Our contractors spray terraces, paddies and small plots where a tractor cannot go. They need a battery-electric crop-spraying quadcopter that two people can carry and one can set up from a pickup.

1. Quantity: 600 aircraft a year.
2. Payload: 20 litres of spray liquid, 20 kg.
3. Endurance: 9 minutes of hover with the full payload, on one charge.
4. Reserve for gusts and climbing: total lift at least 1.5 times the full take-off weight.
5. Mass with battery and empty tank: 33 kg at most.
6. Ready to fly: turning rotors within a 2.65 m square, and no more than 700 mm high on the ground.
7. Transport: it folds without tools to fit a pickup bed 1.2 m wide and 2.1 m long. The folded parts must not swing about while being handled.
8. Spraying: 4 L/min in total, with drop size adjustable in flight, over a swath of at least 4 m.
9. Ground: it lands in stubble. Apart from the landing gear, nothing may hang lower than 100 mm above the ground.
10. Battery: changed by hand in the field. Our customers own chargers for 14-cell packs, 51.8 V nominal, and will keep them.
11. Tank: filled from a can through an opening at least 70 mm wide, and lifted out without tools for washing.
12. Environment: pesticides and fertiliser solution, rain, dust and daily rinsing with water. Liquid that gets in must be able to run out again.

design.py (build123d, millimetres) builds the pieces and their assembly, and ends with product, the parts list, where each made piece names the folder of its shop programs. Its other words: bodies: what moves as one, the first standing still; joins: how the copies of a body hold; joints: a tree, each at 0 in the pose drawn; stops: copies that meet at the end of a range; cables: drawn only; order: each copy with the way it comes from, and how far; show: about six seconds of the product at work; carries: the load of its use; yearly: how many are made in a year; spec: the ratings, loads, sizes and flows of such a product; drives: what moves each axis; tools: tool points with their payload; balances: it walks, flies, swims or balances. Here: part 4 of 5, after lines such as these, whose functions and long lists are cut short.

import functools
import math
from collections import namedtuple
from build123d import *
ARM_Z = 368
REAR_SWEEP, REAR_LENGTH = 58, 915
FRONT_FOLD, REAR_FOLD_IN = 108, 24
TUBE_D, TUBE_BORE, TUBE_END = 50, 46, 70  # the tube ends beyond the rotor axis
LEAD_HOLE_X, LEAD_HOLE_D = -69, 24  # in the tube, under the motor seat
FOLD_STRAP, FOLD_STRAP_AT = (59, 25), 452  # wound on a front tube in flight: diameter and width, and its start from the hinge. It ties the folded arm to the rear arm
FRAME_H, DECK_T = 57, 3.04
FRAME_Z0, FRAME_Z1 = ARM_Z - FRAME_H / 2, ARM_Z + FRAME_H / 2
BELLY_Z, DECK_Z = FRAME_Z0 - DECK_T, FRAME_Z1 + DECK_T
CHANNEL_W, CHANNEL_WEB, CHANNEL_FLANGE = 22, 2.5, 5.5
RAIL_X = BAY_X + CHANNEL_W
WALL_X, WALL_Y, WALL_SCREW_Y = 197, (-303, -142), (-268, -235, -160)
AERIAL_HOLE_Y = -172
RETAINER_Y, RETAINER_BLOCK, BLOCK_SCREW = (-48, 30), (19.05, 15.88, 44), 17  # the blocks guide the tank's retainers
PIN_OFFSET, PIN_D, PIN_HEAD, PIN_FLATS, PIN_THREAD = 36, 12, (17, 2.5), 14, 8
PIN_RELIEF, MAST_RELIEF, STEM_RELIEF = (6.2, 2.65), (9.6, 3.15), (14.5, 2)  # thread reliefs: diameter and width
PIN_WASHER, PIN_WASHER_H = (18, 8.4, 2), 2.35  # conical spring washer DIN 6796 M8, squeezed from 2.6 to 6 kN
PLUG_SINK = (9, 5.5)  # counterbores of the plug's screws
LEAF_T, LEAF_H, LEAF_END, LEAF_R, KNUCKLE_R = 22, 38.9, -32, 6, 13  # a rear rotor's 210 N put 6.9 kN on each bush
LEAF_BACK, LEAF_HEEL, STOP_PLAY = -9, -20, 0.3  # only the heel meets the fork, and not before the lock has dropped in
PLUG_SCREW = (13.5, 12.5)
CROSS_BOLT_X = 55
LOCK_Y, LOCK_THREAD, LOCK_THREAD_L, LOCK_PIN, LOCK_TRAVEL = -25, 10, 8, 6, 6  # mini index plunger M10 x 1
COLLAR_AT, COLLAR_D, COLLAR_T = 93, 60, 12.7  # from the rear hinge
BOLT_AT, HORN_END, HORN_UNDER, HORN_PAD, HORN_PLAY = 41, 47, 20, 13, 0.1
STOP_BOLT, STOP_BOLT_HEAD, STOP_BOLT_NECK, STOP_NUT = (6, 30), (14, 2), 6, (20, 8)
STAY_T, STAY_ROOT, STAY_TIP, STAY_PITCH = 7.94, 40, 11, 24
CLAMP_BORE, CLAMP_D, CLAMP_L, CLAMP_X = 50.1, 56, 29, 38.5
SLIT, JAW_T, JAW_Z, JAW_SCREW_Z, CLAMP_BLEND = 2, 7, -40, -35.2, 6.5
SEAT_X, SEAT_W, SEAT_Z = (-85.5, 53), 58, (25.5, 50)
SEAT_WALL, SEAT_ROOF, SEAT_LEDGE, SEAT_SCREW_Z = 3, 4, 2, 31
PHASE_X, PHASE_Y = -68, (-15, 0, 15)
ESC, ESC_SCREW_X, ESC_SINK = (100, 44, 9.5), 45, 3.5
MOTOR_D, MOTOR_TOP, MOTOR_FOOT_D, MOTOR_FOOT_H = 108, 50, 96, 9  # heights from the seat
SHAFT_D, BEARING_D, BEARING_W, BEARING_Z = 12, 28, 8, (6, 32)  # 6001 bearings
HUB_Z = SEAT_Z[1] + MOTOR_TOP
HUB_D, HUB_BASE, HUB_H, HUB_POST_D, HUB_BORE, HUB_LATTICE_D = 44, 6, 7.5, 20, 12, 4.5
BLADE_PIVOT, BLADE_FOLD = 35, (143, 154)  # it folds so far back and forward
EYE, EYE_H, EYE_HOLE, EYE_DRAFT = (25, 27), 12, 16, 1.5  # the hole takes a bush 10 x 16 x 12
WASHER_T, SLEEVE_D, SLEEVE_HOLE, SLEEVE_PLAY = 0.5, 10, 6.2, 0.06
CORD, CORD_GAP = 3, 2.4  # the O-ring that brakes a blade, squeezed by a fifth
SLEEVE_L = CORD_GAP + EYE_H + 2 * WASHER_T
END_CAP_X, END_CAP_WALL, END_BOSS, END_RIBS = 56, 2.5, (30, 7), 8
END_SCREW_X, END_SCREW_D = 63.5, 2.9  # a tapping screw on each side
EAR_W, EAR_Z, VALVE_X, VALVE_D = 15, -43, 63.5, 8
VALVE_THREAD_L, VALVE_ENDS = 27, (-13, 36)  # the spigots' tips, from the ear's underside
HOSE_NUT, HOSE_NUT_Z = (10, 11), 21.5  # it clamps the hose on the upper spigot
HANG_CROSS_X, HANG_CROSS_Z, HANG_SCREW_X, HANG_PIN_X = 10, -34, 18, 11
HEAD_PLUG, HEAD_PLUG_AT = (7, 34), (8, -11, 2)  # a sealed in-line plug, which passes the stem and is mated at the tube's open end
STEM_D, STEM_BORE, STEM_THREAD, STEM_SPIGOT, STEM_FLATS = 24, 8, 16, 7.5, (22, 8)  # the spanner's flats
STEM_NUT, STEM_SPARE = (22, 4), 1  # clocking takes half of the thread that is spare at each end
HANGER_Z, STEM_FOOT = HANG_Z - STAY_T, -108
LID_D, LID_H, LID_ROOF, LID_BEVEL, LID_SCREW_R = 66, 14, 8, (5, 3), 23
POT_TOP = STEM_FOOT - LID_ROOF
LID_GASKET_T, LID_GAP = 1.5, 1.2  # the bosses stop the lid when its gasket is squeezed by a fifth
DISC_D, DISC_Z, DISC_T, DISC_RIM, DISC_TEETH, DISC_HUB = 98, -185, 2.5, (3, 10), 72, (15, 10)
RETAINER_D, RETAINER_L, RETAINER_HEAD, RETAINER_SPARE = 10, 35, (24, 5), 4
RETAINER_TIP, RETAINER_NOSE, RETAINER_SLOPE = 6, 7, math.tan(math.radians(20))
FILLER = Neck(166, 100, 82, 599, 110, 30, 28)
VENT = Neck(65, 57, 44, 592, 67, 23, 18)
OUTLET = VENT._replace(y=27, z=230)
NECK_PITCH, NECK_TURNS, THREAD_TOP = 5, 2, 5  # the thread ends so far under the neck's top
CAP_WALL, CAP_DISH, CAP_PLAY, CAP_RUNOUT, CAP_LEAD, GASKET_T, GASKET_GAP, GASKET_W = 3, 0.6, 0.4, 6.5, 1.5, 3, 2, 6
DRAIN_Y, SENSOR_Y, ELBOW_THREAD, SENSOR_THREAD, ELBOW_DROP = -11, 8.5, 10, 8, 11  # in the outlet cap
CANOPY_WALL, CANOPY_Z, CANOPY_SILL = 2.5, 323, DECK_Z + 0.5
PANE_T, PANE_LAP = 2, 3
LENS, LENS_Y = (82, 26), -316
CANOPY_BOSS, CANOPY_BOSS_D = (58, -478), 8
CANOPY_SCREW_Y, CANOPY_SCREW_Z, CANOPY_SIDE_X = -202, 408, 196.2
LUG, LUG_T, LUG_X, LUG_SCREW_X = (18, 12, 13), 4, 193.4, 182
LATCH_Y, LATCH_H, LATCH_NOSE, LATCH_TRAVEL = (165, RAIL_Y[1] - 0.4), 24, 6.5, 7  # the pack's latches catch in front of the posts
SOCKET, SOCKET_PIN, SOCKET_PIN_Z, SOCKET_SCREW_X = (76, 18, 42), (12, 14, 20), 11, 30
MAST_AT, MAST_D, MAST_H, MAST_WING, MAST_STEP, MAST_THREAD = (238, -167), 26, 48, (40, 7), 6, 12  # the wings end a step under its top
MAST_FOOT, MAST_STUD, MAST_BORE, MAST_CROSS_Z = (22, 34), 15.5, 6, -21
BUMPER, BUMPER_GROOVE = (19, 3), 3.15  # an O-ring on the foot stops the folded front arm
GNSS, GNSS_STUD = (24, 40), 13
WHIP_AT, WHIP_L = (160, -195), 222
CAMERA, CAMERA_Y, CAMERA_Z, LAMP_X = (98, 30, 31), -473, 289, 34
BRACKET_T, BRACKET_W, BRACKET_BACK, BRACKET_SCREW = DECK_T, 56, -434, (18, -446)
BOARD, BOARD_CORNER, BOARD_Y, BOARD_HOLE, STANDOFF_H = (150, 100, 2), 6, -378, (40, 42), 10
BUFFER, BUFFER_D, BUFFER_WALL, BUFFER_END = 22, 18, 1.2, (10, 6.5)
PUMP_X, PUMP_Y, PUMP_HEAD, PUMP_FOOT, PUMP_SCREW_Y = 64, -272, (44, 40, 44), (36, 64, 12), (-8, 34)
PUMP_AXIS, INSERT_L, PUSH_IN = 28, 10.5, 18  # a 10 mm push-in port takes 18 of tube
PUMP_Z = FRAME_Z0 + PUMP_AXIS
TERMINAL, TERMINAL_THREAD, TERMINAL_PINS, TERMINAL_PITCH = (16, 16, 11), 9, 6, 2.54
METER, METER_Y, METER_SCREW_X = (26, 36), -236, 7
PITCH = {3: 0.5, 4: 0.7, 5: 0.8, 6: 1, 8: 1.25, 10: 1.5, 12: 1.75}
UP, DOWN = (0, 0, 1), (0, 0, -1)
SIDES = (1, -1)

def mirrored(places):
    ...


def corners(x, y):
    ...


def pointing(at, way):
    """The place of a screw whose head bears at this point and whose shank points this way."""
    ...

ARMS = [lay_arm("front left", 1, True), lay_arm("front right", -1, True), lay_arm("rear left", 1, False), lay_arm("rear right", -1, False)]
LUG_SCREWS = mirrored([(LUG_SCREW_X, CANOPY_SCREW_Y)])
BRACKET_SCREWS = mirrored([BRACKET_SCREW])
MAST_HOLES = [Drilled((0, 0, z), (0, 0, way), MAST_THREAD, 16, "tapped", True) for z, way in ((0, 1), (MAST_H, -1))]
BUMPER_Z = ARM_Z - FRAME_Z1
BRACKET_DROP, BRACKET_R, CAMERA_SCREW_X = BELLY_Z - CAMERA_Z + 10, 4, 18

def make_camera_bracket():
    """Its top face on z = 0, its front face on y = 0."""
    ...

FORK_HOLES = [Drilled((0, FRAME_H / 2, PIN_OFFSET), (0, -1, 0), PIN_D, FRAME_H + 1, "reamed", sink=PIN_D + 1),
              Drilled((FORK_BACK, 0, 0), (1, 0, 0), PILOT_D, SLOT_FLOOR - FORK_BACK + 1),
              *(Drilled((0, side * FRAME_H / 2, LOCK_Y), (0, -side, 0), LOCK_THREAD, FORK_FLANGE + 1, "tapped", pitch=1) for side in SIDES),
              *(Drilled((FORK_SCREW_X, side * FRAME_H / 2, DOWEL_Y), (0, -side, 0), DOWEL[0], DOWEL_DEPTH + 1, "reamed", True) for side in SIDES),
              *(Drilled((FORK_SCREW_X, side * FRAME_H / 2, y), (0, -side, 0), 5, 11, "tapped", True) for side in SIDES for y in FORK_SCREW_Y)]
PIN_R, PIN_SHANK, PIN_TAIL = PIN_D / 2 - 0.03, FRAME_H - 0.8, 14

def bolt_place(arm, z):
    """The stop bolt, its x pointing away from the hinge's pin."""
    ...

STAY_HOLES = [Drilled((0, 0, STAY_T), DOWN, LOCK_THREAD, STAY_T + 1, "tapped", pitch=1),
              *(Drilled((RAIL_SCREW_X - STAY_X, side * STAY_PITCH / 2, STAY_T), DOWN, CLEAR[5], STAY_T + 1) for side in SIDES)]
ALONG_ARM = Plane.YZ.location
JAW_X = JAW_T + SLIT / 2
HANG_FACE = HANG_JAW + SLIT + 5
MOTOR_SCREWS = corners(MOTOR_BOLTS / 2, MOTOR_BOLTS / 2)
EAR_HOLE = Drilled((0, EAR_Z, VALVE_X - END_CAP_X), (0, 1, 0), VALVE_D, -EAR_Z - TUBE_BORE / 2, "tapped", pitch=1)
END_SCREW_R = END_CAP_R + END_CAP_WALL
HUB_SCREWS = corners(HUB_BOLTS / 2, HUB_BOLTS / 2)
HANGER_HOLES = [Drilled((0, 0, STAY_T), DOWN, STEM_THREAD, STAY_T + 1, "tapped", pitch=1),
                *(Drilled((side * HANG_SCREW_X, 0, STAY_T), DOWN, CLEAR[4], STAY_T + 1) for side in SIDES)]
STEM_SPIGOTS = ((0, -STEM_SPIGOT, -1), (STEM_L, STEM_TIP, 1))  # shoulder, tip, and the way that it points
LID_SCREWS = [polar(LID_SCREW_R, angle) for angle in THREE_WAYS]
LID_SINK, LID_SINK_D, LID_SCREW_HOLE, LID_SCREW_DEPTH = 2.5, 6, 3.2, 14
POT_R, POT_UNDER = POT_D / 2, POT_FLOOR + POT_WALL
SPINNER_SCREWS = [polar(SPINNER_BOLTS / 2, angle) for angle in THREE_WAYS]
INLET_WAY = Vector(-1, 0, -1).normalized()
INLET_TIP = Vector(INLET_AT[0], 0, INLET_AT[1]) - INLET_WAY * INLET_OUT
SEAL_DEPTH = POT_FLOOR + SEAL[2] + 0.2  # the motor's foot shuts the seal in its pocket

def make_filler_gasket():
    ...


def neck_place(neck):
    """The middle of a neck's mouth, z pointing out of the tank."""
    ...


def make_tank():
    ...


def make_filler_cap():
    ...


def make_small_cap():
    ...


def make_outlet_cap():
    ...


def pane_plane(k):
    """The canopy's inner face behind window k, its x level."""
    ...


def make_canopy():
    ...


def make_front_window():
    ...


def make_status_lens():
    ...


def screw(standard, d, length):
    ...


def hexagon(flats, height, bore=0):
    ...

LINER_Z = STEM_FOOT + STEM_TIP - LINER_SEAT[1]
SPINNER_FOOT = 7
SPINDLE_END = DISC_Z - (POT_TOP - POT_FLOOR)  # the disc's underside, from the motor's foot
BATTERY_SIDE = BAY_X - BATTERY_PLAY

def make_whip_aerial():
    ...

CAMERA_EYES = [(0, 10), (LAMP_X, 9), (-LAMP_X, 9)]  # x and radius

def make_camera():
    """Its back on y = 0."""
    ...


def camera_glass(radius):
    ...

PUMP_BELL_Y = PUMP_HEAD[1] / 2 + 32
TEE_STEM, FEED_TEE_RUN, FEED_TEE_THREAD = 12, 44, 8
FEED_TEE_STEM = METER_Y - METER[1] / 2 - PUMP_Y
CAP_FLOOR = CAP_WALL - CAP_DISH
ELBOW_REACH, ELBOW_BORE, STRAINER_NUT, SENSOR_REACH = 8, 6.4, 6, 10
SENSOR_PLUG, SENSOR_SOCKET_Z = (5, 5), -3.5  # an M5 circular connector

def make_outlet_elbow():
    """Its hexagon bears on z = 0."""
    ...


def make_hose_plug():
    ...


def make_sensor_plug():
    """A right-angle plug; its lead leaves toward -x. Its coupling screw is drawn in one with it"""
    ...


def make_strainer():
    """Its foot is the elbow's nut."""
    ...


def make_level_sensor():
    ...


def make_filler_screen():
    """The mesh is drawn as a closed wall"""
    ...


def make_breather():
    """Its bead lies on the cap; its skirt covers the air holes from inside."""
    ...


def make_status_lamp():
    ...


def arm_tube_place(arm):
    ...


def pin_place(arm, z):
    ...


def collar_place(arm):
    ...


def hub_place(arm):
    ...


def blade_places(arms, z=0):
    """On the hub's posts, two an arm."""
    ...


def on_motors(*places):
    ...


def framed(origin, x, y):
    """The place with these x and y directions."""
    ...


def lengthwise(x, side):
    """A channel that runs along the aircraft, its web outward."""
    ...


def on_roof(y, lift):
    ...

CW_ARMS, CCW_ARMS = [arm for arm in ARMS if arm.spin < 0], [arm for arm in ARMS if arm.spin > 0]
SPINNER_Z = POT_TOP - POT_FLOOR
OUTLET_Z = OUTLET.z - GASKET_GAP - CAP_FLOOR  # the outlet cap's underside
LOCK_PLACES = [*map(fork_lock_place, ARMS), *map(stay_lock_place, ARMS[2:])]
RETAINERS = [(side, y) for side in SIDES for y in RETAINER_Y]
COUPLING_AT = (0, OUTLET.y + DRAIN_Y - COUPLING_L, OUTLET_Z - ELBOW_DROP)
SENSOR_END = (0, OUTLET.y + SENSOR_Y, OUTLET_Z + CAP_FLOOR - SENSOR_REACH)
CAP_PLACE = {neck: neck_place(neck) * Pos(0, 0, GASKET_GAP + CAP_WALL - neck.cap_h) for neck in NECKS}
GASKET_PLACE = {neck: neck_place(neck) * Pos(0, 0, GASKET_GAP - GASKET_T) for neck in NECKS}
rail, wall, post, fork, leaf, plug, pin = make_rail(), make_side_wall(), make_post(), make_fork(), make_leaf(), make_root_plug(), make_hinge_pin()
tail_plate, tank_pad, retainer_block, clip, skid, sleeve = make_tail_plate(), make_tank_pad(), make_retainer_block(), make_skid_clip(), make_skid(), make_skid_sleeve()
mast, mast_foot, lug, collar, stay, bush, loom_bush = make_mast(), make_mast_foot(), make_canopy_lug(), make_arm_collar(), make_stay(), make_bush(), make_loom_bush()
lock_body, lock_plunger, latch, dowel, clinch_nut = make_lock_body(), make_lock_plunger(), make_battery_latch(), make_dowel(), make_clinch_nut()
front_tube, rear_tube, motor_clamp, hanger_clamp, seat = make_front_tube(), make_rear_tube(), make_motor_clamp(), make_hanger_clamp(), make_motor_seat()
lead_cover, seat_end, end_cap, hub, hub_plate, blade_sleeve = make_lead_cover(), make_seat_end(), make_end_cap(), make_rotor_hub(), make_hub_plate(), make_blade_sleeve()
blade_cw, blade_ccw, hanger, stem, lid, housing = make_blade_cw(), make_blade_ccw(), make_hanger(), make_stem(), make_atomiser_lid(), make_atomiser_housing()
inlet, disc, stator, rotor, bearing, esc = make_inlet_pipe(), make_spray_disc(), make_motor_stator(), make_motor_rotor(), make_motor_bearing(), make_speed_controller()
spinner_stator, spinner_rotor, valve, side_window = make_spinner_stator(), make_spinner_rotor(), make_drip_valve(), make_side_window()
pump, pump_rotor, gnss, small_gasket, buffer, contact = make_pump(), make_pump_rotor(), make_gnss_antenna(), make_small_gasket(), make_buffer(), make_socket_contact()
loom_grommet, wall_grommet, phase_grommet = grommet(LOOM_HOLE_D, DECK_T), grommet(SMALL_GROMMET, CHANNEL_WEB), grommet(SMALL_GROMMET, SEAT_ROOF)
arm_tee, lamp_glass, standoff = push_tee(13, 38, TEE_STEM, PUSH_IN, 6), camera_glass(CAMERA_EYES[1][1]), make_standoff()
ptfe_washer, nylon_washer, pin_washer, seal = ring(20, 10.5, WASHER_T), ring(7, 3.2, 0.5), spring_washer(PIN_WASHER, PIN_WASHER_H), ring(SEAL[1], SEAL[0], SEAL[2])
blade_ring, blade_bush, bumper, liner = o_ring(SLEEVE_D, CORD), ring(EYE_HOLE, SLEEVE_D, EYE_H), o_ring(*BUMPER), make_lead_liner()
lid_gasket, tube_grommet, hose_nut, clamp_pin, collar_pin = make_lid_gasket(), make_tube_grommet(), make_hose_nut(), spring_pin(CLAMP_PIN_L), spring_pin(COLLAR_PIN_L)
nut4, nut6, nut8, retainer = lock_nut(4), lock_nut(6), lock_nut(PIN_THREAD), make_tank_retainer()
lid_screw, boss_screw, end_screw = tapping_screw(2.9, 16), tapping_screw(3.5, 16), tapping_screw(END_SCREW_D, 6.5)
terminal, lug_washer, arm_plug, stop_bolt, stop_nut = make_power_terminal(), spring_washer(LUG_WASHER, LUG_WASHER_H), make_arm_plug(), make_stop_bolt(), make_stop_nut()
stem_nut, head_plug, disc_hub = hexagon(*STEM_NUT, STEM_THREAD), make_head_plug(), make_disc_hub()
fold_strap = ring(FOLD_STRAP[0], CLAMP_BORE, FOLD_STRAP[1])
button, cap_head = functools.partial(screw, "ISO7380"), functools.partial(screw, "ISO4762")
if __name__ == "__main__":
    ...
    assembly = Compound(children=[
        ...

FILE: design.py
        *[pointing((side * WALL_X, AERIAL_HOLE_Y, ARM_Z), (side, 0, 0)) * wall_grommet for side in SIDES],  # Wall grommet
        *[Pos(x, y, DECK_Z) * mast for x, y in mirrored([MAST_AT])],  # Mast
        *[Pos(x, y, FRAME_Z1) * mast_foot for x, y in mirrored([MAST_AT])],  # Mast foot
        *[Pos(x, y, FRAME_Z1 + BUMPER_Z) * bumper for x, y in mirrored([MAST_AT])],  # Fold bumper
        *[Pos(x, y, DECK_Z + MAST_H) * gnss for x, y in mirrored([MAST_AT])],  # Satellite antenna
        Pos(*WHIP_AT, BELLY_Z) * make_whip_aerial(),  # Whip aerial-1
        Pos(*WHIP_AT, FRAME_Z0) * nut6,  # Aerial nut-1
        Pos(0, CAMERA_Y, BELLY_Z) * make_camera_bracket(),  # Camera bracket-1
        *[pointing((x, y, BELLY_Z - BRACKET_T), UP) * button(4, 12) for x, y in BRACKET_SCREWS],  # Bracket screw
        *[Pos(x, y, FRAME_Z0) * nut4 for x, y in BRACKET_SCREWS],  # Bracket nut
        Pos(0, CAMERA_Y, CAMERA_Z) * make_camera(),  # Camera-1
        pointing((0, CAMERA_Y - CAMERA[1] + 3, CAMERA_Z), (0, 1, 0)) * camera_glass(CAMERA_EYES[0][1]),  # Camera lens-1
        *[pointing((side * LAMP_X, CAMERA_Y - CAMERA[1] + 3, CAMERA_Z), (0, 1, 0)) * lamp_glass for side in SIDES],  # Lamp lens
        *[pointing((side * CAMERA_SCREW_X, CAMERA_Y + BRACKET_T, CAMERA_Z), (0, -1, 0)) * button(4, 8) for side in SIDES],  # Camera screw
        Location() * make_tank(),  # Tank-1
        *[lengthwise(RAIL_X - CHANNEL_WEB - RETAINER_BLOCK[0] / 2, side) * Pos(0, 0, y) * retainer_block for side, y in RETAINERS],  # Retainer block
        *[pointing((side * RAIL_X, y + end * BLOCK_SCREW, ARM_Z), (-side, 0, 0)) * button(4, 10) for side, y in RETAINERS for end in SIDES],  # Block screw
        *[pointing((side * (RAIL_X + RETAINER_SPARE), y, ARM_Z), (-side, 0, 0)) * retainer for side, y in RETAINERS],  # Tank retainer
        CAP_PLACE[FILLER] * make_filler_cap(),  # Filler cap-1
        GASKET_PLACE[FILLER] * make_filler_gasket(),  # Filler gasket-1
        neck_place(FILLER) * make_filler_screen(),  # Filler screen-1
        neck_place(FILLER) * Pos(0, 0, GASKET_GAP + CAP_FLOOR) * make_breather(),  # Breather-1
        CAP_PLACE[VENT] * make_small_cap(),  # Small cap-1
        GASKET_PLACE[VENT] * small_gasket,  # Small gasket-1
        GASKET_PLACE[OUTLET] * small_gasket,  # Small gasket-2
        CAP_PLACE[OUTLET] * make_outlet_cap(),  # Outlet cap-1
        Pos(0, OUTLET.y + DRAIN_Y, OUTLET_Z) * make_outlet_elbow(),  # Outlet elbow-1
        pointing(COUPLING_AT, (0, 1, 0)) * make_hose_plug(),  # Hose plug-1
        Pos(0, OUTLET.y + DRAIN_Y, OUTLET_Z + CAP_FLOOR) * make_strainer(),  # Strainer-1
        Pos(0, OUTLET.y + SENSOR_Y, OUTLET_Z + CAP_FLOOR) * make_level_sensor(),  # Level sensor-1
        Pos(*SENSOR_END) * make_sensor_plug(),  # Sensor plug-1
        Pos(0, OUTLET.y + SENSOR_Y, OUTLET_Z - 4) * hexagon(13, 4, SENSOR_THREAD),  # Sensor nut-1
        Location() * make_canopy(),  # Canopy-1
        pane_plane(0).offset(-PANE_T).location * make_front_window(),  # Front window-1
        pane_plane(1).offset(-PANE_T).location * side_window,  # Side window-1
        pane_plane(2).location * Rot(0, 180, 0) * side_window,  # Side window-2
        on_roof(LENS_Y, 0) * make_status_lens(),  # Status lens-1
        on_roof(LENS_Y, -CANOPY_WALL) * make_status_lamp(),  # Status lamp-1
        *[framed((side * LUG_X, CANOPY_SCREW_Y, DECK_Z), (side, 0, 0), UP) * lug for side in SIDES],  # Canopy lug
        *[Pos(x, y, DECK_Z + LUG_T - 1) * button(5, 12) for x, y in LUG_SCREWS],  # Lug screw
        *[pointing((side * CANOPY_SIDE_X, CANOPY_SCREW_Y, CANOPY_SCREW_Z), (-side, 0, 0)) * button(4, 8) for side in SIDES],  # Canopy screw
        *[pointing((x, y, FRAME_Z1), UP) * boss_screw for x, y in mirrored([CANOPY_BOSS])],  # Nose screw
        *[pin_place(arm, FRAME_Z1) * pin for arm in ARMS],  # Hinge pin
        *[pin_place(arm, FRAME_Z0) * Rot(180, 0, 0) * pin_washer for arm in ARMS],  # Pin washer
        *[pin_place(arm, FRAME_Z0 - PIN_WASHER_H) * Rot(180, 0, 0) * nut8 for arm in ARMS],  # Pin nut
        *[place * lock_body for place in LOCK_PLACES],  # Lock body
        *[place * lock_plunger for place in LOCK_PLACES],  # Lock plunger
        *[arm.hinge * leaf for arm in ARMS],  # Leaf
        *[arm.hinge * pointing((LEAF_BACK, 0, 0), (1, 0, 0)) * loom_bush for arm in ARMS],  # Leaf loom bush
        *[arm.hinge * Pos(0, PIN_OFFSET, 0) * Rot(turn, 0, 0) * Pos(0, 0, LEAF_H / 2) * bush for arm in ARMS for turn in (0, 180)],  # Bush
        *[arm_tube_place(arm) * Pos(LEAF_T / 2, 0, 0) * ALONG_ARM * plug for arm in ARMS],  # Root plug
        *[arm.hinge * pointing((LEAF_BACK + PLUG_SINK[1], y, z), (1, 0, 0)) * cap_head(5, 25) for arm in ARMS for y, z in corners(*PLUG_SCREW)],  # Plug screw
        *[arm_tube_place(arm) * front_tube for arm in ARMS[:2]],  # Front tube
        *[arm_tube_place(arm) * Pos(FOLD_STRAP_AT, 0, 0) * ALONG_ARM * fold_strap for arm in ARMS[:2]],  # Fold strap
        *[arm_tube_place(arm) * rear_tube for arm in ARMS[2:]],  # Rear tube
        *[arm_tube_place(arm) * pointing((CROSS_BOLT_X, 0, -TUBE_D / 2), UP) * button(4, 6) for arm in ARMS],  # Tube screw
        *[collar_place(arm) * collar for arm in ARMS[2:]],  # Arm collar
        *[arm_tube_place(arm) * pointing((COLLAR_AT, 0, -TUBE_BORE / 2), UP) * collar_pin for arm in ARMS[2:]],  # Collar pin
        *[bolt_place(arm, DECK_Z + STAY_T) * stop_bolt for arm in ARMS[2:]],  # Stop bolt
        *[bolt_place(arm, ARM_Z + HORN_UNDER - STOP_NUT[1]) * stop_nut for arm in ARMS[2:]],  # Stop nut
        *[place * tube_grommet for place in on_motors(Pos(LEAD_HOLE_X, 0, 0))],  # Tube grommet
        *[place * motor_clamp for place in on_motors(*(Pos(side * CLAMP_X, 0, 0) * ALONG_ARM for side in SIDES))],  # Motor clamp
        *[place * cap_head(4, 16) for place in on_motors(*(pointing((side * CLAMP_X, JAW_X, JAW_SCREW_Z), (0, -1, 0)) for side in SIDES))],  # Clamp screw
        *[place * clamp_pin for place in on_motors(*(Pos(side * CLAMP_X, 0, TUBE_BORE / 2) for side in SIDES))],  # Clamp pin
        *[place * seat for place in on_motors(ALONG_ARM)],  # Motor seat
        *[place * button(4, 10) for place in on_motors(*(pointing((x, y, SEAT_SCREW_Z), (0, -y, 0)) for x, y in corners(CLAMP_X, SEAT_W / 2)))],  # Seat screw
        *[place * lead_cover for place in on_motors(Pos(SEAT_X[0], 0, 0) * ALONG_ARM)],  # Lead cover
        *[place * seat_end for place in on_motors(Pos(SEAT_X[1], 0, 0) * Rot(0, 0, 180) * ALONG_ARM)],  # Seat end
        *[place * phase_grommet for place in on_motors(*(Pos(PHASE_X, y, SEAT_Z[1] - SEAT_ROOF) for y in PHASE_Y))],  # Phase grommet
        *[place * esc for place in on_motors(Pos(0, 0, SEAT_Z[1] - SEAT_ROOF))],  # Speed controller
        *[place * cap_head(3, 10) for place in on_motors(*(pointing((side * ESC_SCREW_X, 0, SEAT_Z[1] - SEAT_ROOF - ESC[2] + ESC_SINK), UP) for side in SIDES))],  # Speed controller screw
        *[place * stator for place in on_motors(Pos(0, 0, SEAT_Z[1]))],  # Motor stator
        *[place * bearing for place in on_motors(*(Pos(0, 0, SEAT_Z[1] + z) for z in BEARING_Z))],  # Motor bearing
        *[hub_place(arm) * Pos(0, 0, -MOTOR_TOP) * rotor for arm in ARMS],  # Motor rotor
        *[place * screw("ISO10642", 4, 10) for place in on_motors(*(pointing((x, y, SEAT_Z[1] - SEAT_ROOF), UP) for x, y in MOTOR_SCREWS))],  # Motor screw
        *[hub_place(arm) * hub for arm in ARMS],  # Rotor hub
        *[hub_place(arm) * Pos(x, y, HUB_BASE) * cap_head(4, 12) for arm in ARMS for x, y in HUB_SCREWS],  # Hub screw
        *[place * blade_sleeve for place in blade_places(ARMS)],  # Blade sleeve
        *[place * blade_ring for place in blade_places(ARMS, CORD_GAP / 2)],  # Blade O-ring
        *[place * ptfe_washer for place in blade_places(ARMS, CORD_GAP)],  # Lower blade washer
        *[place * blade_cw for place in blade_places(CW_ARMS, CORD_GAP + WASHER_T + EYE_H / 2)],  # Blade CW
        *[place * blade_ccw for place in blade_places(CCW_ARMS, CORD_GAP + WASHER_T + EYE_H / 2)],  # Blade CCW
        *[place * blade_bush for place in blade_places(ARMS, CORD_GAP + WASHER_T)],  # Blade bush
        *[place * ptfe_washer for place in blade_places(ARMS, SLEEVE_L - WASHER_T)],  # Upper blade washer
        *[hub_place(arm) * Pos(0, 0, HUB_H + SLEEVE_L) * hub_plate for arm in ARMS],  # Hub plate
        *[place * button(6, 25) for place in blade_places(ARMS, SLEEVE_L + DECK_T)],  # Blade bolt
        *[place * end_cap for place in on_motors(Pos(END_CAP_X, 0, 0) * ALONG_ARM)],  # End cap
        *[place * valve for place in on_motors(Pos(VALVE_X, 0, EAR_Z))],  # Drip valve
        *[place * hose_nut for place in on_motors(Pos(VALVE_X, 0, EAR_Z + HOSE_NUT_Z))],  # Hose nut
        *[place * end_screw for place in on_motors(*(pointing((END_SCREW_X, side * END_SCREW_R, 0), (0, -side, 0)) for side in SIDES))],  # End cap screw
        *[place * hanger_clamp for place in on_motors(ALONG_ARM)],  # Hanger clamp
        *[place * cap_head(4, 16) for place in on_motors(*(pointing((side * HANG_CROSS_X, HANG_FACE, HANG_CROSS_Z), (0, -1, 0)) for side in SIDES))],  # Hanger clamp screw
        *[place * clamp_pin for place in on_motors(*(pointing((x, y, 0), (0, -y, 0)) for x, y in corners(HANG_PIN_X, TUBE_BORE / 2)))],  # Hanger pin
        *[place * liner for place in on_motors(Pos(0, 0, LINER_Z))],  # Lead liner
        *[place * head_plug for place in on_motors(Pos(HEAD_PLUG_AT) * ALONG_ARM)],  # Atomiser plug
        *[place * hanger for place in on_motors(Pos(0, 0, HANGER_Z))],  # Hanger
        *[place * button(4, 16) for place in on_motors(*(pointing((side * HANG_SCREW_X, 0, HANGER_Z), UP) for side in SIDES))],  # Hanger screw
        *[place * stem for place in on_motors(Pos(0, 0, STEM_FOOT))],  # Stem
        *[place * stem_nut for place in on_motors(Pos(0, 0, HANGER_Z - STEM_NUT[1]))],  # Stem nut
        *[place * lid for place in on_motors(Pos(0, 0, STEM_FOOT))],  # Atomiser lid
        *[place * lid_gasket for place in on_motors(Pos(0, 0, POT_TOP - LID_GASKET_T))],  # Lid gasket
        *[place * lid_screw for place in on_motors(*(Pos(x, y, STEM_FOOT - LID_SINK) for x, y in LID_SCREWS))],  # Lid screw
        *[place * housing for place in on_motors(Pos(0, 0, POT_TOP))],  # Atomiser housing
        *[place * inlet for place in on_motors(Pos(0, 0, POT_TOP) * Plane(INLET_TIP, z_dir=INLET_WAY).location)],  # Inlet pipe
        *[place * seal for place in on_motors(Pos(0, 0, POT_TOP - SEAL_DEPTH))],  # Shaft seal
        *[place * spinner_stator for place in on_motors(Pos(0, 0, SPINNER_Z))],  # Atomiser stator
        *[place * spinner_rotor for place in on_motors(Pos(0, 0, SPINNER_Z))],  # Atomiser rotor
        *[place * nylon_washer for place in on_motors(*(pointing((x, y, POT_TOP - POT_UNDER), UP) for x, y in SPINNER_SCREWS))],  # Sealing washer
        *[place * cap_head(3, 8) for place in on_motors(*(pointing((x, y, POT_TOP - POT_UNDER - 0.5), UP) for x, y in SPINNER_SCREWS))],  # Atomiser screw
        *[place * disc for place in on_motors(Pos(0, 0, DISC_Z))],  # Spray disc
        *[place * disc_hub for place in on_motors(Pos(0, 0, DISC_Z))],  # Disc hub
        *[place * nut4 for place in on_motors(Pos(0, 0, DISC_Z) * Rot(180, 0, 0))],  # Disc nut
    ])


# ======== Product
def copies(name, count, first=1):
    return [f"{name}-{k}" for k in range(first, first + count)]


def of_arm(k, **counts):
    """Arm k's copies of these pieces, so many of each."""
    return [copy for name, count in counts.items() for copy in copies(name.replace("_", " "), count, k * count + 1)]


def blades_of(k):
    arm = ARMS[k]
    return copies("Blade CW", 2, 2 * CW_ARMS.index(arm) + 1) if arm.spin < 0 else copies("Blade CCW", 2, 2 * CCW_ARMS.index(arm) + 1)


def tube_of(k):
    return f"Front tube-{k + 1}" if ARMS[k].front else f"Rear tube-{k - 1}"


def at(place, *point):
    return tuple((place * Pos(*point)).position)


def way(place, *direction):
    return tuple((place * Pos(*direction)).position - place.position)


def thread(male, d, start, end, pitch=None):
    return {"male": male, "d": d, "pitch": pitch or PITCH[d], "from": start, "to": end}


def upright(male, d, z0, z1, pitch=None, places=((0, 0),)):
    return [thread(male, d, (x, y, z0), (x, y, z1), pitch) for x, y in places]

def tapped(holes):
    return [thread(False, h.d, h.at, tuple(Vector(h.at) + Vector(h.along) * h.depth), h.pitch) for h in holes if h.kind == "tapped"]


def made(material, finish, *names, **more):
    return {name: {"folder": name.lower().replace(" ", "_"), "material": material, "finish": finish, **more} for name in names}


def standard(size, *names, finish="blackened steel"):
    return {name: {"bought": size, "material": "stainless steel 304", "finish": finish} for name in names}


def unit(name, what, grams, material, finish, **more):
    return {name: {"bought": what, "grams": grams, "material": material, "finish": finish, **more}}


ALLOY, SHEET, STAINLESS, NYLON = "aluminium 6061-T6", "aluminium 5052-H32", "stainless steel 303", "PA6-GF30"
TOUGH_STEEL = "alloy steel 42CrMo4"  # quenched and tempered as sold
ANODISED, BLACK, TANK_GREY, TINTED = "#1c1c1e anodised", "#1c1c1e plastic", "#c4c4c6 plastic", "#25282a plastic"
MOTOR = "brushless outrunner motor 9620, 100 KV, 51.8 V 1925 W, on two sealed 6001 bearings"
SPINNER = "brushless atomiser motor 2808 with driver and plug-in lead, 51.8 V 60 W, 20000 rpm"
PUMP = "diaphragm pump with brushless motor and driver, 51.8 V 40 W, 2.5 L/min at 4 bar, head that turns by 180 degrees, foot with rubber-bushed M4 inserts"
BATTERY = "lithium battery pack 51.8 V 19 Ah 20 C with protection, thermistor, fuse, switch, CAN and two sprung latches"
BATTERY_SOCKET = "blind-mate battery socket 60 V 350 A, 12 mm pins, with pre-charge and CAN contacts, potted"
LOCK = "mini index plunger M10 x 1, pin 6, travel 6, stainless, no rest position"
COUPLING = "self-sealing quick coupling, bulkhead elbow M10 x 1 with face seal, and its plug for 10 mm hose"
BULLET = "nylon-shrouded 6 mm bullet connector, 100 A; plus and minus are of opposite gender"
CAMERA_UNIT = "flight camera 120 degrees with two LED lamps, 12 V 6 W"

PIECES = {
    **made(ALLOY, ANODISED, "Lower deck", "Upper deck"),
    **made(SHEET, ANODISED, "Tail plate", "Camera bracket"),
    **made(ALLOY, ANODISED, "Rail", "Side wall", "Front cross member", "Rear cross member", "Post", "Leaf", "Root plug", "Arm collar", "Skid clip", "Canopy lug", "Retainer block",
           "Motor clamp", "Hanger clamp", "Motor seat"),
    **made(ALLOY, "aluminium", "Rotor hub", "Hub plate"),
    **made(ALLOY, ANODISED, "Fork", threads=tapped(FORK_HOLES)),
    **made(ALLOY, ANODISED, "Stay", threads=tapped(STAY_HOLES)),
    **made(ALLOY, ANODISED, "Hanger", threads=tapped(HANGER_HOLES)),
    **made(ALLOY, ANODISED, "Mast", threads=tapped(MAST_HOLES)),
    **made(ALLOY, ANODISED, "Mast foot", threads=upright(True, MAST_THREAD, MAST_STUD, MAST_RELIEF[1])),
    **made(ALLOY, ANODISED, "Stem", threads=[thread(True, STEM_THREAD, (0, 0, tip), (0, 0, shoulder + way * STEM_RELIEF[1]), 1) for shoulder, tip, way in STEM_SPIGOTS]),
    **made(ALLOY, ANODISED, "Atomiser lid", threads=upright(False, STEM_THREAD, 0, -LID_ROOF, 1)),
    **made(ALLOY, "#1c1c1e paint", "Skid"),
    **made(STAINLESS, "stainless steel", "Blade sleeve", "Disc hub"),
    **made(TOUGH_STEEL, "nickel-plated steel", "Hinge pin", threads=upright(True, PIN_THREAD, -PIN_SHANK - PIN_TAIL, -PIN_SHANK - PIN_RELIEF[1])),
    **made("stainless steel 304", "blackened steel", "Inlet pipe"),
    **made("PBT-GF30", "#353537 plastic", "Blade CW", "Blade CCW"),
    **made(NYLON, BLACK, "Atomiser housing", "Lead cover", "Seat end"),
    **made(NYLON, BLACK, "End cap", threads=tapped([EAR_HOLE])),
    **made("acetal (POM)", BLACK, "Spray disc"),
    **made("HDPE", TANK_GREY, "Tank"),
    **made("PP", TANK_GREY, "Filler cap", "Small cap", "Outlet cap"),
    **made("PP V0", BLACK, "Board hood"),
    **made("ASA", "#ee1410 plastic", "Canopy"),
    **made("PC", TINTED, "Front window", "Side window", "Status lens"),
    **made("rubber EPDM", "black rubber", "Skid sleeve", "Tank pad", "Lid gasket"),
    **made("foam", "black rubber", "Filler gasket", "Small gasket"),  # closed-cell EPDM sponge
    **made("FR4", "black", "Distribution board"),
    **standard("ISO7380 M5x10", "Belly screw", "Deck screw"), **standard("ISO7380 M5x12", "Lug screw"), **standard("ISO7380 M5x16", "Stay screw"), **standard("ISO4762 M5x30", "Rear clip screw"),
    **standard("CLINCH M5", "Deck nut", "Rail nut"), **standard("ISO4762 M5x25", "Plug screw", "Front clip screw"), **standard("ISO4762 M4x16", "Clamp screw", "Hanger clamp screw"),
    **standard("ISO7380 M4x6", "Tube screw"), **standard("ISO7380 M4x8", "Canopy screw", finish="stainless steel"),
    **standard("ISO7380 M4x8", "Standoff screw", "Board screw", "Buffer screw", "Controller screw", "Camera screw"), **standard("ISO7380 M4x10", "Socket screw", "Seat screw", "Block screw"),
    **standard("ISO7380 M4x12", "Pump screw", "Meter screw", "Bracket screw"), **standard("ISO7380 M4x16", "Hanger screw"), **standard("ISO10642 M4x10", "Motor screw"),
    **standard("ISO4762 M4x12", "Hub screw", finish="stainless steel"), **standard("ISO7380 M6x25", "Blade bolt", finish="stainless steel"), **standard("ISO7380 M6x12", "Terminal screw"),
    **standard("ISO4762 M3x8", "Atomiser screw"), **standard("ISO4762 M3x10", "Speed controller screw"), **standard("TAPPING 2.9x16", "Lid screw"), **standard("TAPPING 3.5x16", "Nose screw"),
    **standard("ISO10511 M4", "Bracket nut", "Disc nut"), **standard("ISO7040 M6", "Aerial nut"), **standard("ISO7040 M8", "Pin nut"),
    **standard("TAPPING 2.9x6.5", "End cap screw"), **standard("ISO2338 4x10", "Fork dowel"),
    **standard("ISO4035 M8", "Sensor nut", finish="stainless steel"), "Sealing washer": {"bought": "NYLON M3", "material": "PA6", "finish": BLACK},
    "Blade O-ring": {"bought": f"ORING {SLEEVE_D}x{CORD}", "material": "rubber FKM", "finish": "black rubber"},
    "Fold bumper": {"bought": f"ORING {BUMPER[0]}x{BUMPER[1]}", "material": "rubber EPDM", "finish": "black rubber"},
    **unit("Pin washer", "conical spring washer DIN 6796 M8, 18 x 8.4 x 2", 3.1, "stainless spring steel 301", "blackened steel"),
    **unit("Terminal washer", "conical spring washer DIN 6796 M6, 14 x 6.4 x 1.5", 1.4, "stainless spring steel 301", "stainless steel"),
    **unit("Stop bolt", "low-head square-neck bolt M6 x 30, head 14 x 2", 9, "stainless steel 304", "blackened steel", threads=upright(True, STOP_BOLT[0], -STOP_BOLT[1], -STOP_BOLT[1] / 2)),
    **unit("Stop nut", "knurled nut M6, 20 x 8, with nylon locking insert", 17, "stainless steel 304", "blackened steel", threads=upright(False, STOP_BOLT[0], 0, STOP_NUT[1])),
    **unit("Stem nut", "thin lock nut M16 x 1, 22 across flats, 4 high", 7, "stainless steel 304", "blackened steel", threads=upright(False, STEM_THREAD, 0, STEM_NUT[1], 1)),
    **unit("Clamp pin", "slotted spring pin ISO 8752 3 x 6", 0.2, "stainless spring steel 301", "blackened steel"),
    **unit("Hanger pin", "slotted spring pin ISO 8752 3 x 6", 0.2, "stainless spring steel 301", "blackened steel"),
    **unit("Collar pin", "slotted spring pin ISO 8752 3 x 8", 0.3, "stainless spring steel 301", "blackened steel"),
    **unit("Lock body", LOCK, 8, STAINLESS, "blackened steel", threads=upright(True, LOCK_THREAD, 0, -LOCK_THREAD_L, 1)),
    **unit("Lock plunger", LOCK, 8, "hardened stainless steel pin with a PA6 knob", BLACK),
    **unit("Fork loom bush", "nylon cable bush, hole 25, bore 21", 1.7, "PA6", BLACK), **unit("Leaf loom bush", "nylon cable bush, hole 25, bore 21", 1.7, "PA6", BLACK),
    **unit("Lead liner", "silicone cable boot for a 4 mm lead, ribbed foot for a 10 mm hole, 35 long", 1, "silicone", "black rubber"), **unit("Feed tube", "polyurethane tube 10 x 6.5, 50 long", 2.7, "TPU", "white plastic"),
    **unit("Lower blade washer", "ptfe washer M10, 10.5 x 20 x 0.5", 0.25, "PTFE", BLACK), **unit("Upper blade washer", "ptfe washer M10, 10.5 x 20 x 0.5", 0.25, "PTFE", BLACK),
    **unit("Tank retainer", "knurled thrust screw M10 x 35, head 24 x 5, with acetal cone tip and nylon locking patch", 35, "stainless steel 304", "blackened steel",
           threads=upright(True, RETAINER_D, 0, RETAINER_NOSE - RETAINER_L)),
    **unit("Bush", "flanged composite bush 12 x 14 x 12, flange 20", 4.88, "mild steel strip with sintered bronze and PTFE lining", "tin-plated steel"),
    **unit("Blade bush", "sintered bronze bush 10 x 16 x 12", 10, "sintered bronze", "bronze"),
    **unit("Standoff", "hexagon standoff M4 x 10, female-female, 7 across flats, brass", 2.78, "brass", "brass",
           threads=upright(False, 4, 0, STANDOFF_H / 2) + upright(False, 4, STANDOFF_H, STANDOFF_H / 2)),
    **unit("Buffer", "hollow silicone vibration damper 18 x 22, 40 Shore A, 0.8 N/mm, two M4 inserts", 4, "silicone", "black rubber",
           threads=upright(False, 4, 0, BUFFER_END[1]) + upright(False, 4, BUFFER, BUFFER - BUFFER_END[1])),
    **unit("Loom grommet", "rubber grommet, hole 26, panel 3", 2, "rubber EPDM", "black rubber"),
    **unit("Feed grommet", "rubber grommet, hole 38, panel 3", 3, "rubber EPDM", "black rubber"),
    **unit("Camera grommet", "rubber grommet, hole 9.5, panel 3", 0.5, "rubber EPDM", "black rubber"),
    **unit("Wall grommet", "rubber grommet, hole 9.5, panel 2.5", 0.5, "rubber EPDM", "black rubber"),
    **unit("Phase grommet", "rubber grommet, hole 9.5, panel 4", 0.6, "rubber EPDM", "black rubber"),
    **unit("Tube grommet", "rubber membrane grommet, hole 24, panel 2", 1.2, "rubber EPDM", "black rubber"),
    **unit("Shaft seal", "rotary shaft seal 6 x 16 x 7, type A, FKM", 2, "rubber FKM", "black rubber"),
    **unit("Front tube", "carbon fibre tube 50 x 46, cut and drilled", 298, "carbon fibre", "#242426 plastic"),
    **unit("Rear tube", "carbon fibre tube 50 x 46, cut and drilled", 450, "carbon fibre", "#242426 plastic"),
    **unit("Fold strap", "nylon hook-and-loop strap with buckle, 25 x 520 x 1.5", 18, "PA6", BLACK),
    **unit("Motor stator", MOTOR, 560, "steel and copper", ANODISED, inside="copper", threads=upright(False, 4, 0, MOTOR_FOOT_H - 1.5, places=MOTOR_SCREWS)),
    **unit("Motor bearing", MOTOR, 21, "bearing steel 100Cr6", "steel"),
    **unit("Motor rotor", MOTOR, 340, "aluminium and steel", ANODISED, threads=upright(False, 4, MOTOR_TOP, MOTOR_TOP - 7.5, places=HUB_SCREWS)),
    **unit("Speed controller", "potted field-oriented speed controller, 14 cells, 100 A", 110, "aluminium", "#2e5a3c plastic"),
    **unit("Atomiser stator", SPINNER, 50, "steel and copper", "copper", threads=upright(False, 3, 0, SPINNER_FOOT - 0.5, places=SPINNER_SCREWS)),
    **unit("Atomiser rotor", SPINNER, 38, "stainless steel 316", "stainless steel", threads=upright(True, 4, SPINDLE_END + 0.5, SPINDLE_END - 7)),
    **unit("Drip valve", "nylon anti-drip check valve M8 x 1 for 6 mm hose, opens at 0.5 bar", 5, NYLON, BLACK, threads=upright(True, VALVE_D, VALVE_THREAD_L, 0, 1)),
    **unit("Hose nut", "knurled clamping nut M8 x 1 for 6 mm hose", 0.5, NYLON, BLACK, threads=upright(False, VALVE_D, 0, HOSE_NUT[1] - 3, 1)),
    **unit("Pump", PUMP, 290, "PP", BLACK, threads=upright(False, 4, -PUMP_AXIS, INSERT_L - PUMP_AXIS, places=[(0, y) for y in PUMP_SCREW_Y])),
    **unit("Pump rotor", PUMP, 55, "steel", "aluminium"),
    **unit("Arm tee", "push-in stem tee, 10 mm stem, 6 mm tube", 8, "acetal (POM)", "#2a5fb0 plastic"),
    **unit("Feed tee", "push-in swivel branch tee M10 x 1, 10 mm tube", 16, "acetal (POM)", "#2a5fb0 plastic",
           threads=upright(True, 10, -FEED_TEE_STEM, -FEED_TEE_STEM - FEED_TEE_THREAD, 1)),
    **unit("Flow meter", "turbine flow meter 0.3 to 6 L/min, 5 V, inlet push-in 10 mm, outlet M10 x 1", 40, "acetal (POM)", "white plastic",
           threads=upright(False, 4, -PUMP_AXIS, INSERT_L - PUMP_AXIS, places=mirrored([(METER_SCREW_X, 0)]))
           + [thread(False, 10, (0, -METER[1] / 2, 0), (0, 10 - METER[1] / 2, 0), 1)]),
    **unit("Outlet elbow", COUPLING, 16, "PP", "white plastic", threads=upright(True, ELBOW_THREAD, ELBOW_REACH, 0, 1)), **unit("Hose plug", COUPLING, 3, "PP", "white plastic"),
    **unit("Strainer", "mesh thimble strainer M10 x 1, 14 x 26", 5, "stainless steel 316", "stainless steel", threads=upright(False, ELBOW_THREAD, 0, STRAINER_NUT, 1)),
    **unit("Level sensor", "float level switch M8 with face seal and socket, 5 V", 18, "PP", "white plastic",
           threads=upright(True, SENSOR_THREAD, 0, -SENSOR_REACH) + upright(False, SENSOR_PLUG[0], -SENSOR_REACH, SENSOR_SOCKET_Z, 0.5)),
    **unit("Sensor plug", "keyed right-angle M5 circular plug with coupling screw, sealed", 3, "brass", BLACK, threads=upright(True, SENSOR_PLUG[0], SENSOR_PLUG[1], 0, 0.5)),
    **unit("Filler screen", "mesh filler basket for an 82 mm neck", 14, "PP", "white plastic"),
    **unit("Breather", "umbrella vent valve for a 6 mm hole", 1, "silicone", TANK_GREY),
    **unit("Battery", BATTERY, 5960, "PC-ABS", "#58595b plastic"), **unit("Battery latch", BATTERY, 20, NYLON, BLACK),
    **unit("Battery socket", BATTERY_SOCKET, 75, "PA6-GF30 V0", BLACK,
           threads=[thread(False, 4, (side * SOCKET_SCREW_X, 0, 0), (side * SOCKET_SCREW_X, -10, 0)) for side in SIDES]),
    **unit("Socket contact", BATTERY_SOCKET, 30, "copper", "brass"),
    **unit("Arm socket", f"right-angle board socket of a {BULLET}", 6, "brass", "yellow plastic"), **unit("Arm plug", f"cable plug of a {BULLET}", 5, "brass", "yellow plastic"),
    **unit("Atomiser plug", "sealed in-line connector pair, four poles, 60 V 3 A, 7 x 34", 3, "TPU", BLACK),
    **unit("Power terminal", "press-fit power terminal M6, 16 x 16, 36 pins of 10 A, 350 A", 24, "brass", "tin-plated steel", threads=upright(False, 6, TERMINAL[2], TERMINAL[2] - TERMINAL_THREAD)),
    **unit("Cable lug", "tubular cable lug DIN 46235 25-6", 12, "copper", "tin-plated steel"),
    **unit("Flight controller", "flight controller with gyroscopes and two satellite receivers, 5 V 5 W", 150, "aluminium", "dark grey paint"),
    **unit("Radio", "fan-cooled control and video link, 12 V 8 W", 75, "aluminium", BLACK),
    **unit("Converter", "DC converter 60 V to 12 V and 5 V, 40 W", 50, "aluminium", BLACK),
    **unit("Spray hub", "spray controller board for two pumps, four atomisers, level and flow, fused outputs, 60 V, potted", 45, "aluminium", BLACK),
    **unit("Status lamp", "LED status lamp 5 V 1 W", 5, "PC", "white plastic"),
    **unit("Satellite antenna", "helical RTK antenna with compass, 24 x 40, M12 stud", 22, "PC", BLACK, threads=upright(True, MAST_THREAD, 0, -GNSS_STUD)),
    **unit("Whip aerial", "whip aerial 2.4 GHz, M6 stud", 20, "TPU", BLACK, threads=upright(True, 6, 0, 13)),
    **unit("Camera", CAMERA_UNIT, 95, "aluminium", BLACK, threads=[thread(False, 4, (side * CAMERA_SCREW_X, 0, 0), (side * CAMERA_SCREW_X, -9, 0)) for side in SIDES]),
    **unit("Camera lens", CAMERA_UNIT, 2, "glass", "#3f6478 plastic"), **unit("Lamp lens", CAMERA_UNIT, 1, "PC", "#b8a492 plastic"),
}

BODIES = {"frame": [], "left pump": ["Pump rotor-1"], "right pump": ["Pump rotor-2"]}
JOINTS, DRIVES, STOPS = [], [], []
FORK_DOWELS = {n: [f"Fork dowel-{n}", f"Fork dowel-{n + len(ARMS)}"] for n in range(1, len(ARMS) + 1)}  # lower and upper
JOINS = [*([pad, "Upper deck-1", "glue"] for pad in [*copies("Tank pad", 4), "Radio-1", "Converter-1", "Spray hub-1"]),  # the units sit on double-sided pads
         *([pane, "Canopy-1", "glue"] for pane in ["Front window-1", *copies("Side window", 2), "Status lens-1", "Status lamp-1"]),
         *([f"Skid sleeve-{k + 1}", f"Skid-{k // 2 + 1}", "press"] for k in range(4)),
         *([f"Skid clip-{k}", f"Skid-{skid}", "clamp"] for k, skid in enumerate((1, 2, 1, 1, 2, 2), 1)),
         *([socket, "Distribution board-1", "solder"] for socket in copies("Arm socket", 8)), *([plug, socket, "press"] for plug, socket in zip(copies("Arm plug", 8), copies("Arm socket", 8))),
         *([terminal, "Distribution board-1", "press"] for terminal in copies("Power terminal", 2)),
         *([f"{piece}-{k}", f"Pump-{k}", "press"] for k in (1, 2) for piece in ("Arm tee", "Feed tube")),  # held by the ports' push-in collets
         *([tube, "Feed tee-1", "press"] for tube in copies("Feed tube", 2)),
         *([nut, "Lower deck-1", "press"] for nut in copies("Deck nut", 4)), *([f"Rail nut-{k + 1}", f"Rail-{k // 4 + 1}", "press"] for k in range(8)),
         *([dowel, f"Fork-{n}", "press"] for n in FORK_DOWELS for dowel in FORK_DOWELS[n]), *([f"Fork loom bush-{n}", f"Fork-{n}", "press"] for n in FORK_DOWELS),
         *(["Tank-1", pad, "rests"] for pad in copies("Tank pad", 4)), ["Breather-1", "Filler cap-1", "snap"]]
# A rotor lifts 125 N at 2500 rpm and 5.1 N m, and 210 N at 3250 rpm and 8.6 N m
# A disc reaches 20000 rpm dry; the liquid brakes it to 12000 at 0.6 L/min and to 7200 at the rated 1 L/min, which coarsens the spray
IN_LINE = 90 + 45 - REAR_SWEEP  # turns a rotor's blades into line with its arm
STOP_TURN = math.degrees(STOP_PLAY / (PIN_OFFSET - LEAF_END - LEAF_R))  # from a fork's lock on to its stop
CLAMP_SLACK = 360  # a stop nut is slackened by a turn to fold its arm inward; the staked end of its bolt keeps it on
LOCKS = ["front left lock", "front right lock", "rear left stow lock", "rear right stow lock", "rear left lock", "rear right lock"]

for n, (name, place) in enumerate(zip(LOCKS, LOCK_PLACES), 1):
    BODIES[name] = [f"Lock plunger-{n}"]
    JOINTS.append({"name": name, "type": "slide", "on": "frame", "moves": name, "at": at(place, 0, 0, 0), "axis": way(place, *UP), "range": [0, LOCK_TRAVEL],
                   "holds_by": [f"Lock body-{n}", f"Lock plunger-{n}"]})

for n, (side, name) in enumerate(zip(SIDES, ("left latch", "right latch")), 1):
    BODIES[name] = [f"Battery latch-{n}"]
    JOINTS.append({"name": name, "type": "slide", "on": "frame", "moves": name, "at": (side * BATTERY_SIDE, LATCH_Y[1], ARM_Z), "axis": (-side, 0, 0), "range": [0, LATCH_TRAVEL],
                   "holds_by": ["Battery-1", f"Battery latch-{n}"]})

for k, arm in enumerate(ARMS):
    name, n, tube = arm.name, k + 1, tube_of(k)
    side_name, collar = name.split()[1], [] if arm.front else [f"Arm collar-{k - 1}", f"Collar pin-{k - 1}"]
    BODIES[f"{name} arm"] = [tube, *collar, *of_arm(
        k, Leaf=1, Leaf_loom_bush=1, Bush=2, Root_plug=1, Plug_screw=4, Tube_screw=1, Tube_grommet=1, Motor_clamp=2, Clamp_screw=2, Clamp_pin=2, Motor_seat=1, Seat_screw=4,
        Lead_cover=1, Seat_end=1, Phase_grommet=3, Speed_controller=1, Speed_controller_screw=2, Motor_stator=1, Motor_bearing=2, Motor_screw=4,
        End_cap=1, End_cap_screw=2, Drip_valve=1, Hose_nut=1, Hanger_clamp=1, Hanger_clamp_screw=2, Hanger_pin=4, Lead_liner=1, Atomiser_plug=1, Hanger=1, Hanger_screw=2,
        Stem=1, Stem_nut=1, Atomiser_lid=1, Lid_gasket=1, Lid_screw=3, Atomiser_housing=1, Inlet_pipe=1, Shaft_seal=1, Atomiser_stator=1, Sealing_washer=3, Atomiser_screw=3)]
    BODIES[f"{name} rotor"] = of_arm(k, Motor_rotor=1, Rotor_hub=1, Hub_screw=4, Blade_sleeve=2, Lower_blade_washer=2, Upper_blade_washer=2, Hub_plate=1, Blade_bolt=2)
    BODIES[f"{name} rotor"] += copies("Blade O-ring", 2, 2 * k + 1)
    BODIES[f"{name} disc"] = of_arm(k, Atomiser_rotor=1, Spray_disc=1, Disc_hub=1, Disc_nut=1)
    JOINS += [*([bush, f"Leaf-{n}", "press"] for bush in of_arm(k, Bush=2, Leaf_loom_bush=1)), *([clamp, tube, "clamp"] for clamp in of_arm(k, Motor_clamp=2, Hanger_clamp=1)),
              *([piece, tube, "glue"] for piece in of_arm(k, Root_plug=1) + collar[:1]), *([[collar[1], collar[0], "press"]] if collar else []),
              *([pin, clamp, "press"] for pin, clamp in zip(of_arm(k, Clamp_pin=2), of_arm(k, Motor_clamp=2))),
              *([pin, f"Hanger clamp-{n}", "press"] for pin in of_arm(k, Hanger_pin=4)),
              *([piece, f"Motor seat-{n}", "glue"] for piece in of_arm(k, Lead_cover=1, Seat_end=1)),  # on a sealant that peels off
              [f"Inlet pipe-{n}", f"Atomiser housing-{n}", "glue"], [f"Shaft seal-{n}", f"Atomiser housing-{n}", "press"], [f"Lead liner-{n}", f"Stem-{n}", "press"],
              [f"Spray disc-{n}", f"Disc hub-{n}", "overmould"]]
    ready = {f"{name} lock": LOCK_TRAVEL, f"rear {side_name} stow lock": LOCK_TRAVEL, f"front {side_name} rotor": IN_LINE, f"rear {side_name} rotor": -IN_LINE}
    if arm.front:
        BODIES[f"{name} arm"].append(f"Fold strap-{n}")
        JOINS.append([f"Fold strap-{n}", tube, "clamp"])
        ready |= {f"rear {side_name} lock": LOCK_TRAVEL, f"rear {side_name} clamp": CLAMP_SLACK, f"rear {side_name} fold": REAR_FOLD_IN}
    else:
        bolt, nut, place = f"Stop bolt-{k - 1}", f"Stop nut-{k - 1}", bolt_place(arm, DECK_Z)
        ready |= {f"{name} clamp": CLAMP_SLACK}
        BODIES |= {f"{name} stop": [bolt], f"{name} clamp": [nut]}
        JOINTS += [{"name": f"{name} stop", "type": "slide", "on": f"{name} arm", "moves": f"{name} stop", "at": at(place, 0, 0, 0), "axis": UP, "range": [0, PITCH[STOP_BOLT[0]]],
                    "after": {f"{name} clamp": CLAMP_SLACK}, "holds_by": [nut, collar[0]]},
                   {"name": f"{name} clamp", "type": "screw", "on": f"{name} stop", "moves": f"{name} clamp", "at": at(place, 0, 0, 0), "axis": DOWN, "pitch": PITCH[STOP_BOLT[0]],
                    "range": [0, CLAMP_SLACK], "holds_by": [nut, bolt]}]
    stop = -STOP_TURN if arm.front else REAR_FOLD_IN + STOP_TURN
    JOINTS += [
        {"name": f"{name} fold", "type": "hinge", "on": "frame", "moves": f"{name} arm", "at": at(arm.hinge, 0, PIN_OFFSET, 0), "axis": (0, 0, arm.side),
         "range": [stop, FRONT_FOLD] if arm.front else [0, stop], "after": ready,
         "holds_by": [f"Lock plunger-{LOCKS.index(f'{name} lock') + 1}", f"Leaf-{n}" if arm.front else collar[0]]},
        {"name": f"{name} rotor", "type": "hinge", "on": f"{name} arm", "moves": f"{name} rotor", "at": at(arm.motor, 0, 0, HUB_Z), "axis": (0, 0, arm.spin)},
        {"name": f"{name} disc", "type": "hinge", "on": f"{name} arm", "moves": f"{name} disc", "at": at(arm.motor, 0, 0, DISC_Z), "axis": UP}]
    for j, (place, blade_copy, bush) in enumerate(zip(blade_places([arm]), blades_of(k), of_arm(k, Blade_bush=2))):
        BODIES[f"{name} blade {j + 1}"] = [blade_copy, bush]
        JOINS.append([bush, blade_copy, "press"])
        JOINTS.append({"name": f"{name} blade {j + 1}", "type": "hinge", "on": f"{name} rotor", "moves": f"{name} blade {j + 1}", "at": at(place, 0, 0, 0), "axis": (0, 0, arm.spin),
                       "range": [-BLADE_FOLD[0], BLADE_FOLD[1]], "holds_by": [f"Lower blade washer-{2 * k + j + 1}", blade_copy]})
    STOPS.append({"joint": f"{name} fold", "at": stop, "between": [f"Leaf-{n}", f"Fork-{n}"]})
    if arm.front:
        STOPS.append({"joint": f"{name} fold", "at": FRONT_FOLD, "between": [tube, f"Fold bumper-{n}"]})
    DRIVES += [{"joint": f"{name} rotor", "by": [f"Motor stator-{n}", f"Motor rotor-{n}"], "rated": 5.3, "peak": 9.5, "speed": 3500 * 6},
               {"joint": f"{name} disc", "by": [f"Atomiser stator-{n}", f"Atomiser rotor-{n}"], "rated": 0.03, "peak": 0.05, "speed": 20000 * 6}]

for n, (side, name) in enumerate(zip(SIDES, ("left pump", "right pump")), 1):
    JOINTS.append({"name": name, "type": "hinge", "on": "frame", "moves": name, "at": (side * PUMP_X, PUMP_Y + PUMP_BELL_Y, PUMP_Z), "axis": (0, 1, 0)})
    DRIVES.append({"joint": name, "by": [f"Pump-{n}", f"Pump rotor-{n}"], "rated": 0.1, "peak": 0.2, "speed": 3000 * 6})

CAPS = {FILLER: ("filler cap", ["Filler cap-1", "Filler gasket-1", "Breather-1"]), VENT: ("small cap", ["Small cap-1", "Small gasket-1"]),
        OUTLET: ("outlet cap", ["Outlet cap-1", "Small gasket-2", "Outlet elbow-1", "Hose plug-1", "Strainer-1", "Level sensor-1", "Sensor nut-1", "Sensor plug-1"])}
for neck, (name, pieces) in CAPS.items():
    BODIES[name] = pieces
    JOINTS.append({"name": name, "type": "screw", "on": "frame", "moves": name, "at": (0, neck.y, neck.z), "axis": way(neck_place(neck), *UP), "pitch": NECK_PITCH,
                   "range": [0, 360 * (neck.cap_h - CAP_WALL - THREAD_TOP) / NECK_PITCH], "comes_out": True, "holds_by": [pieces[1], "Tank-1"]})


# ---- Order of assembly
def put(names, come_from=UP, travel=60, **more):
    return {"put": [names] if isinstance(names, str) else names, "from": come_from, "travel": travel, **more}


def group(name, first, *steps):
    return {"group": name, "steps": [{"put": [first] if isinstance(first, str) else first}, *steps]}


def screw_on(neck, lead_in):
    out = Vector(way(neck_place(neck), *UP))
    return {"put": [f"@{CAPS[neck][0]}"], "path": [tuple(out * (neck.cap_h - CAP_WALL)), tuple(out * lead_in)], "lead": NECK_PITCH, "at": (0, neck.y, neck.z)}


def arm_steps(k):
    arm, n = ARMS[k], k + 1
    out, back, left, right = (way(arm.motor, *d) for d in ((1, 0, 0), (-1, 0, 0), (0, 1, 0), (0, -1, 0)))
    bushes, clamps, seat_screws, pins, end_screws = of_arm(k, Bush=2), of_arm(k, Motor_clamp=2), of_arm(k, Seat_screw=4), of_arm(k, Hanger_pin=4), of_arm(k, End_cap_screw=2)
    on_tube = [put(f"Fold strap-{n}", out, 210)] if arm.front else [put(f"Arm collar-{k - 1}", back, 100), put(f"Collar pin-{k - 1}", DOWN, 12)]
    return [
        group(f"root {n}", f"Leaf-{n}", put(bushes[0], way(arm.hinge, *UP), 15), put(bushes[1], way(arm.hinge, *DOWN), 15), put(f"Root plug-{n}", out, 15),
              put(of_arm(k, Plug_screw=4), back, 35), put(f"Leaf loom bush-{n}", back, 15)),
        group(f"motor {n}", f"Motor seat-{n}", put(of_arm(k, Phase_grommet=3), UP, 10), put(of_arm(k, Motor_stator=1, Motor_bearing=2, Motor_rotor=1)), put(of_arm(k, Motor_screw=4), DOWN, 35),
              put(f"Speed controller-{n}", DOWN, 30), put(of_arm(k, Speed_controller_screw=2), DOWN, 25), put(f"Lead cover-{n}", back, 20), put(f"Seat end-{n}", out, 10)),
        group(f"disc {n}", f"Disc hub-{n}", put(f"Spray disc-{n}", DOWN, 15)),  # in the mould
        group(f"head {n}", f"Atomiser housing-{n}", put(f"Shaft seal-{n}", UP, 45), put(f"Inlet pipe-{n}", way(arm.motor, *-INLET_WAY), 45),
              put(of_arm(k, Atomiser_stator=1, Atomiser_rotor=1), UP, 85), put(of_arm(k, Sealing_washer=3), DOWN, 40), put(of_arm(k, Atomiser_screw=3), DOWN, 40), put(f"@disc {n}", DOWN, 25),
              put(f"Disc nut-{n}", DOWN, 12), put(f"Lid gasket-{n}", UP, 10), put(f"Atomiser lid-{n}", UP, 20), put(of_arm(k, Lid_screw=3), UP, 25), put(f"Stem-{n}", UP, 15),
              put(f"Stem nut-{n}", UP, 20), put(f"Hanger-{n}", UP, 15), put(f"Lead liner-{n}", UP, 12)),
        # The head goes on straight, already clocked. Its lead is plugged, and the hose is clamped on the valve, outside the tube's end before the cap goes on
        group(f"end {n}", f"End cap-{n}", put(f"Drip valve-{n}", DOWN, 45), {"put": [f"Hose nut-{n}"], "path": [(0, 0, 16), tuple(Vector(back) * 25)]}),
        group(f"arm {n}", tube_of(k), *on_tube, put(f"@root {n}", back, 90), put(f"Tube screw-{n}", DOWN, 12),
              put(clamps[1], out, 130), put(f"Hanger clamp-{n}", out, 100), put(clamps[0], out, 55), put(of_arm(k, Clamp_pin=2, Tube_grommet=1), UP, 20),
              put(pins[::2], left, 12), put(pins[1::2], right, 12), put(of_arm(k, Clamp_screw=2, Hanger_clamp_screw=2), left, 35),
              put(f"@head {n}", DOWN, 40), {"put": of_arm(k, Hanger_screw=2), "path": [(0, 0, -22), tuple(Vector(left) * 60)]}, put(f"Atomiser plug-{n}", out, 70),
              put(f"@end {n}", out, 20), put(end_screws[0], left, 12), put(end_screws[1], right, 12),
              put(f"@motor {n}", UP, 30), put(seat_screws[::2], left, 15), put(seat_screws[1::2], right, 15)),
        put(f"@arm {n}", way(arm.fork if arm.front else arm.hinge, 1, 0, 0), 90)]


def fork_steps(n, arm):
    return group(f"fork {n}", f"Fork-{n}", put(FORK_DOWELS[n][0], DOWN, 12), put(FORK_DOWELS[n][1], UP, 12), put(f"Fork loom bush-{n}", way(arm.fork, -1, 0, 0), 15))


def rail_steps(n, side):
    inward, outward = (-side, 0, 0), (side, 0, 0)
    return group(f"rail {n}", f"Rail-{n}", put(copies("Rail nut", 4, 4 * n - 3) + copies("Retainer block", 2, 2 * n - 1), inward, 30), put(copies("Block screw", 4, 4 * n - 3), outward, 15))


def skid_steps(n, side):
    """The skid's screws are all reached from outside."""
    outward = (side, 0, 0)
    return [
        group(f"skid {n}", f"Skid-{n}", *(put(name, along=f"Skid-{n}") for name in copies("Skid sleeve", 2, 2 * n - 1)),
              put(f"Skid clip-{n}", REAR, 45), put(f"Skid clip-{2 * n + 2}", AHEAD, 110), put(f"Skid clip-{2 * n + 1}", AHEAD, 45)),
        put([f"Tail plate-{n}", f"Wall grommet-{n}"], outward, 20), put(f"@skid {n}", (side, 0, -1), 120), put(copies("Front clip screw", 2, 2 * n - 1), DOWN, 30),
        put(copies("Rear clip screw", 4, 4 * n - 3), outward, 35)]


def blade_steps(k):
    return [group(blade_copy.lower(), blade_copy, put(bush, UP, 12)) for blade_copy, bush in zip(blades_of(k), of_arm(k, Blade_bush=2))]


REAR, AHEAD, OUT, IN = (0, 1, 0), (0, -1, 0), (1, 0, 0), (-1, 0, 0)
BLADE_STEPS = [step for k in range(len(ARMS)) for step in blade_steps(k)]
LATCHES_IN = {f"Battery latch-{n}": (-LATCH_TRAVEL * side, 0, 0) for n, side in enumerate(SIDES, 1)}
ORDER = [
    {"put": ["Lower deck-1"]}, put(["Feed grommet-1", "Camera grommet-1", *copies("Deck nut", 4)], UP, 12),
    *(rail_steps(n, side) for n, side in enumerate(SIDES, 1)), *(fork_steps(n, arm) for n, arm in enumerate(ARMS, 1)),
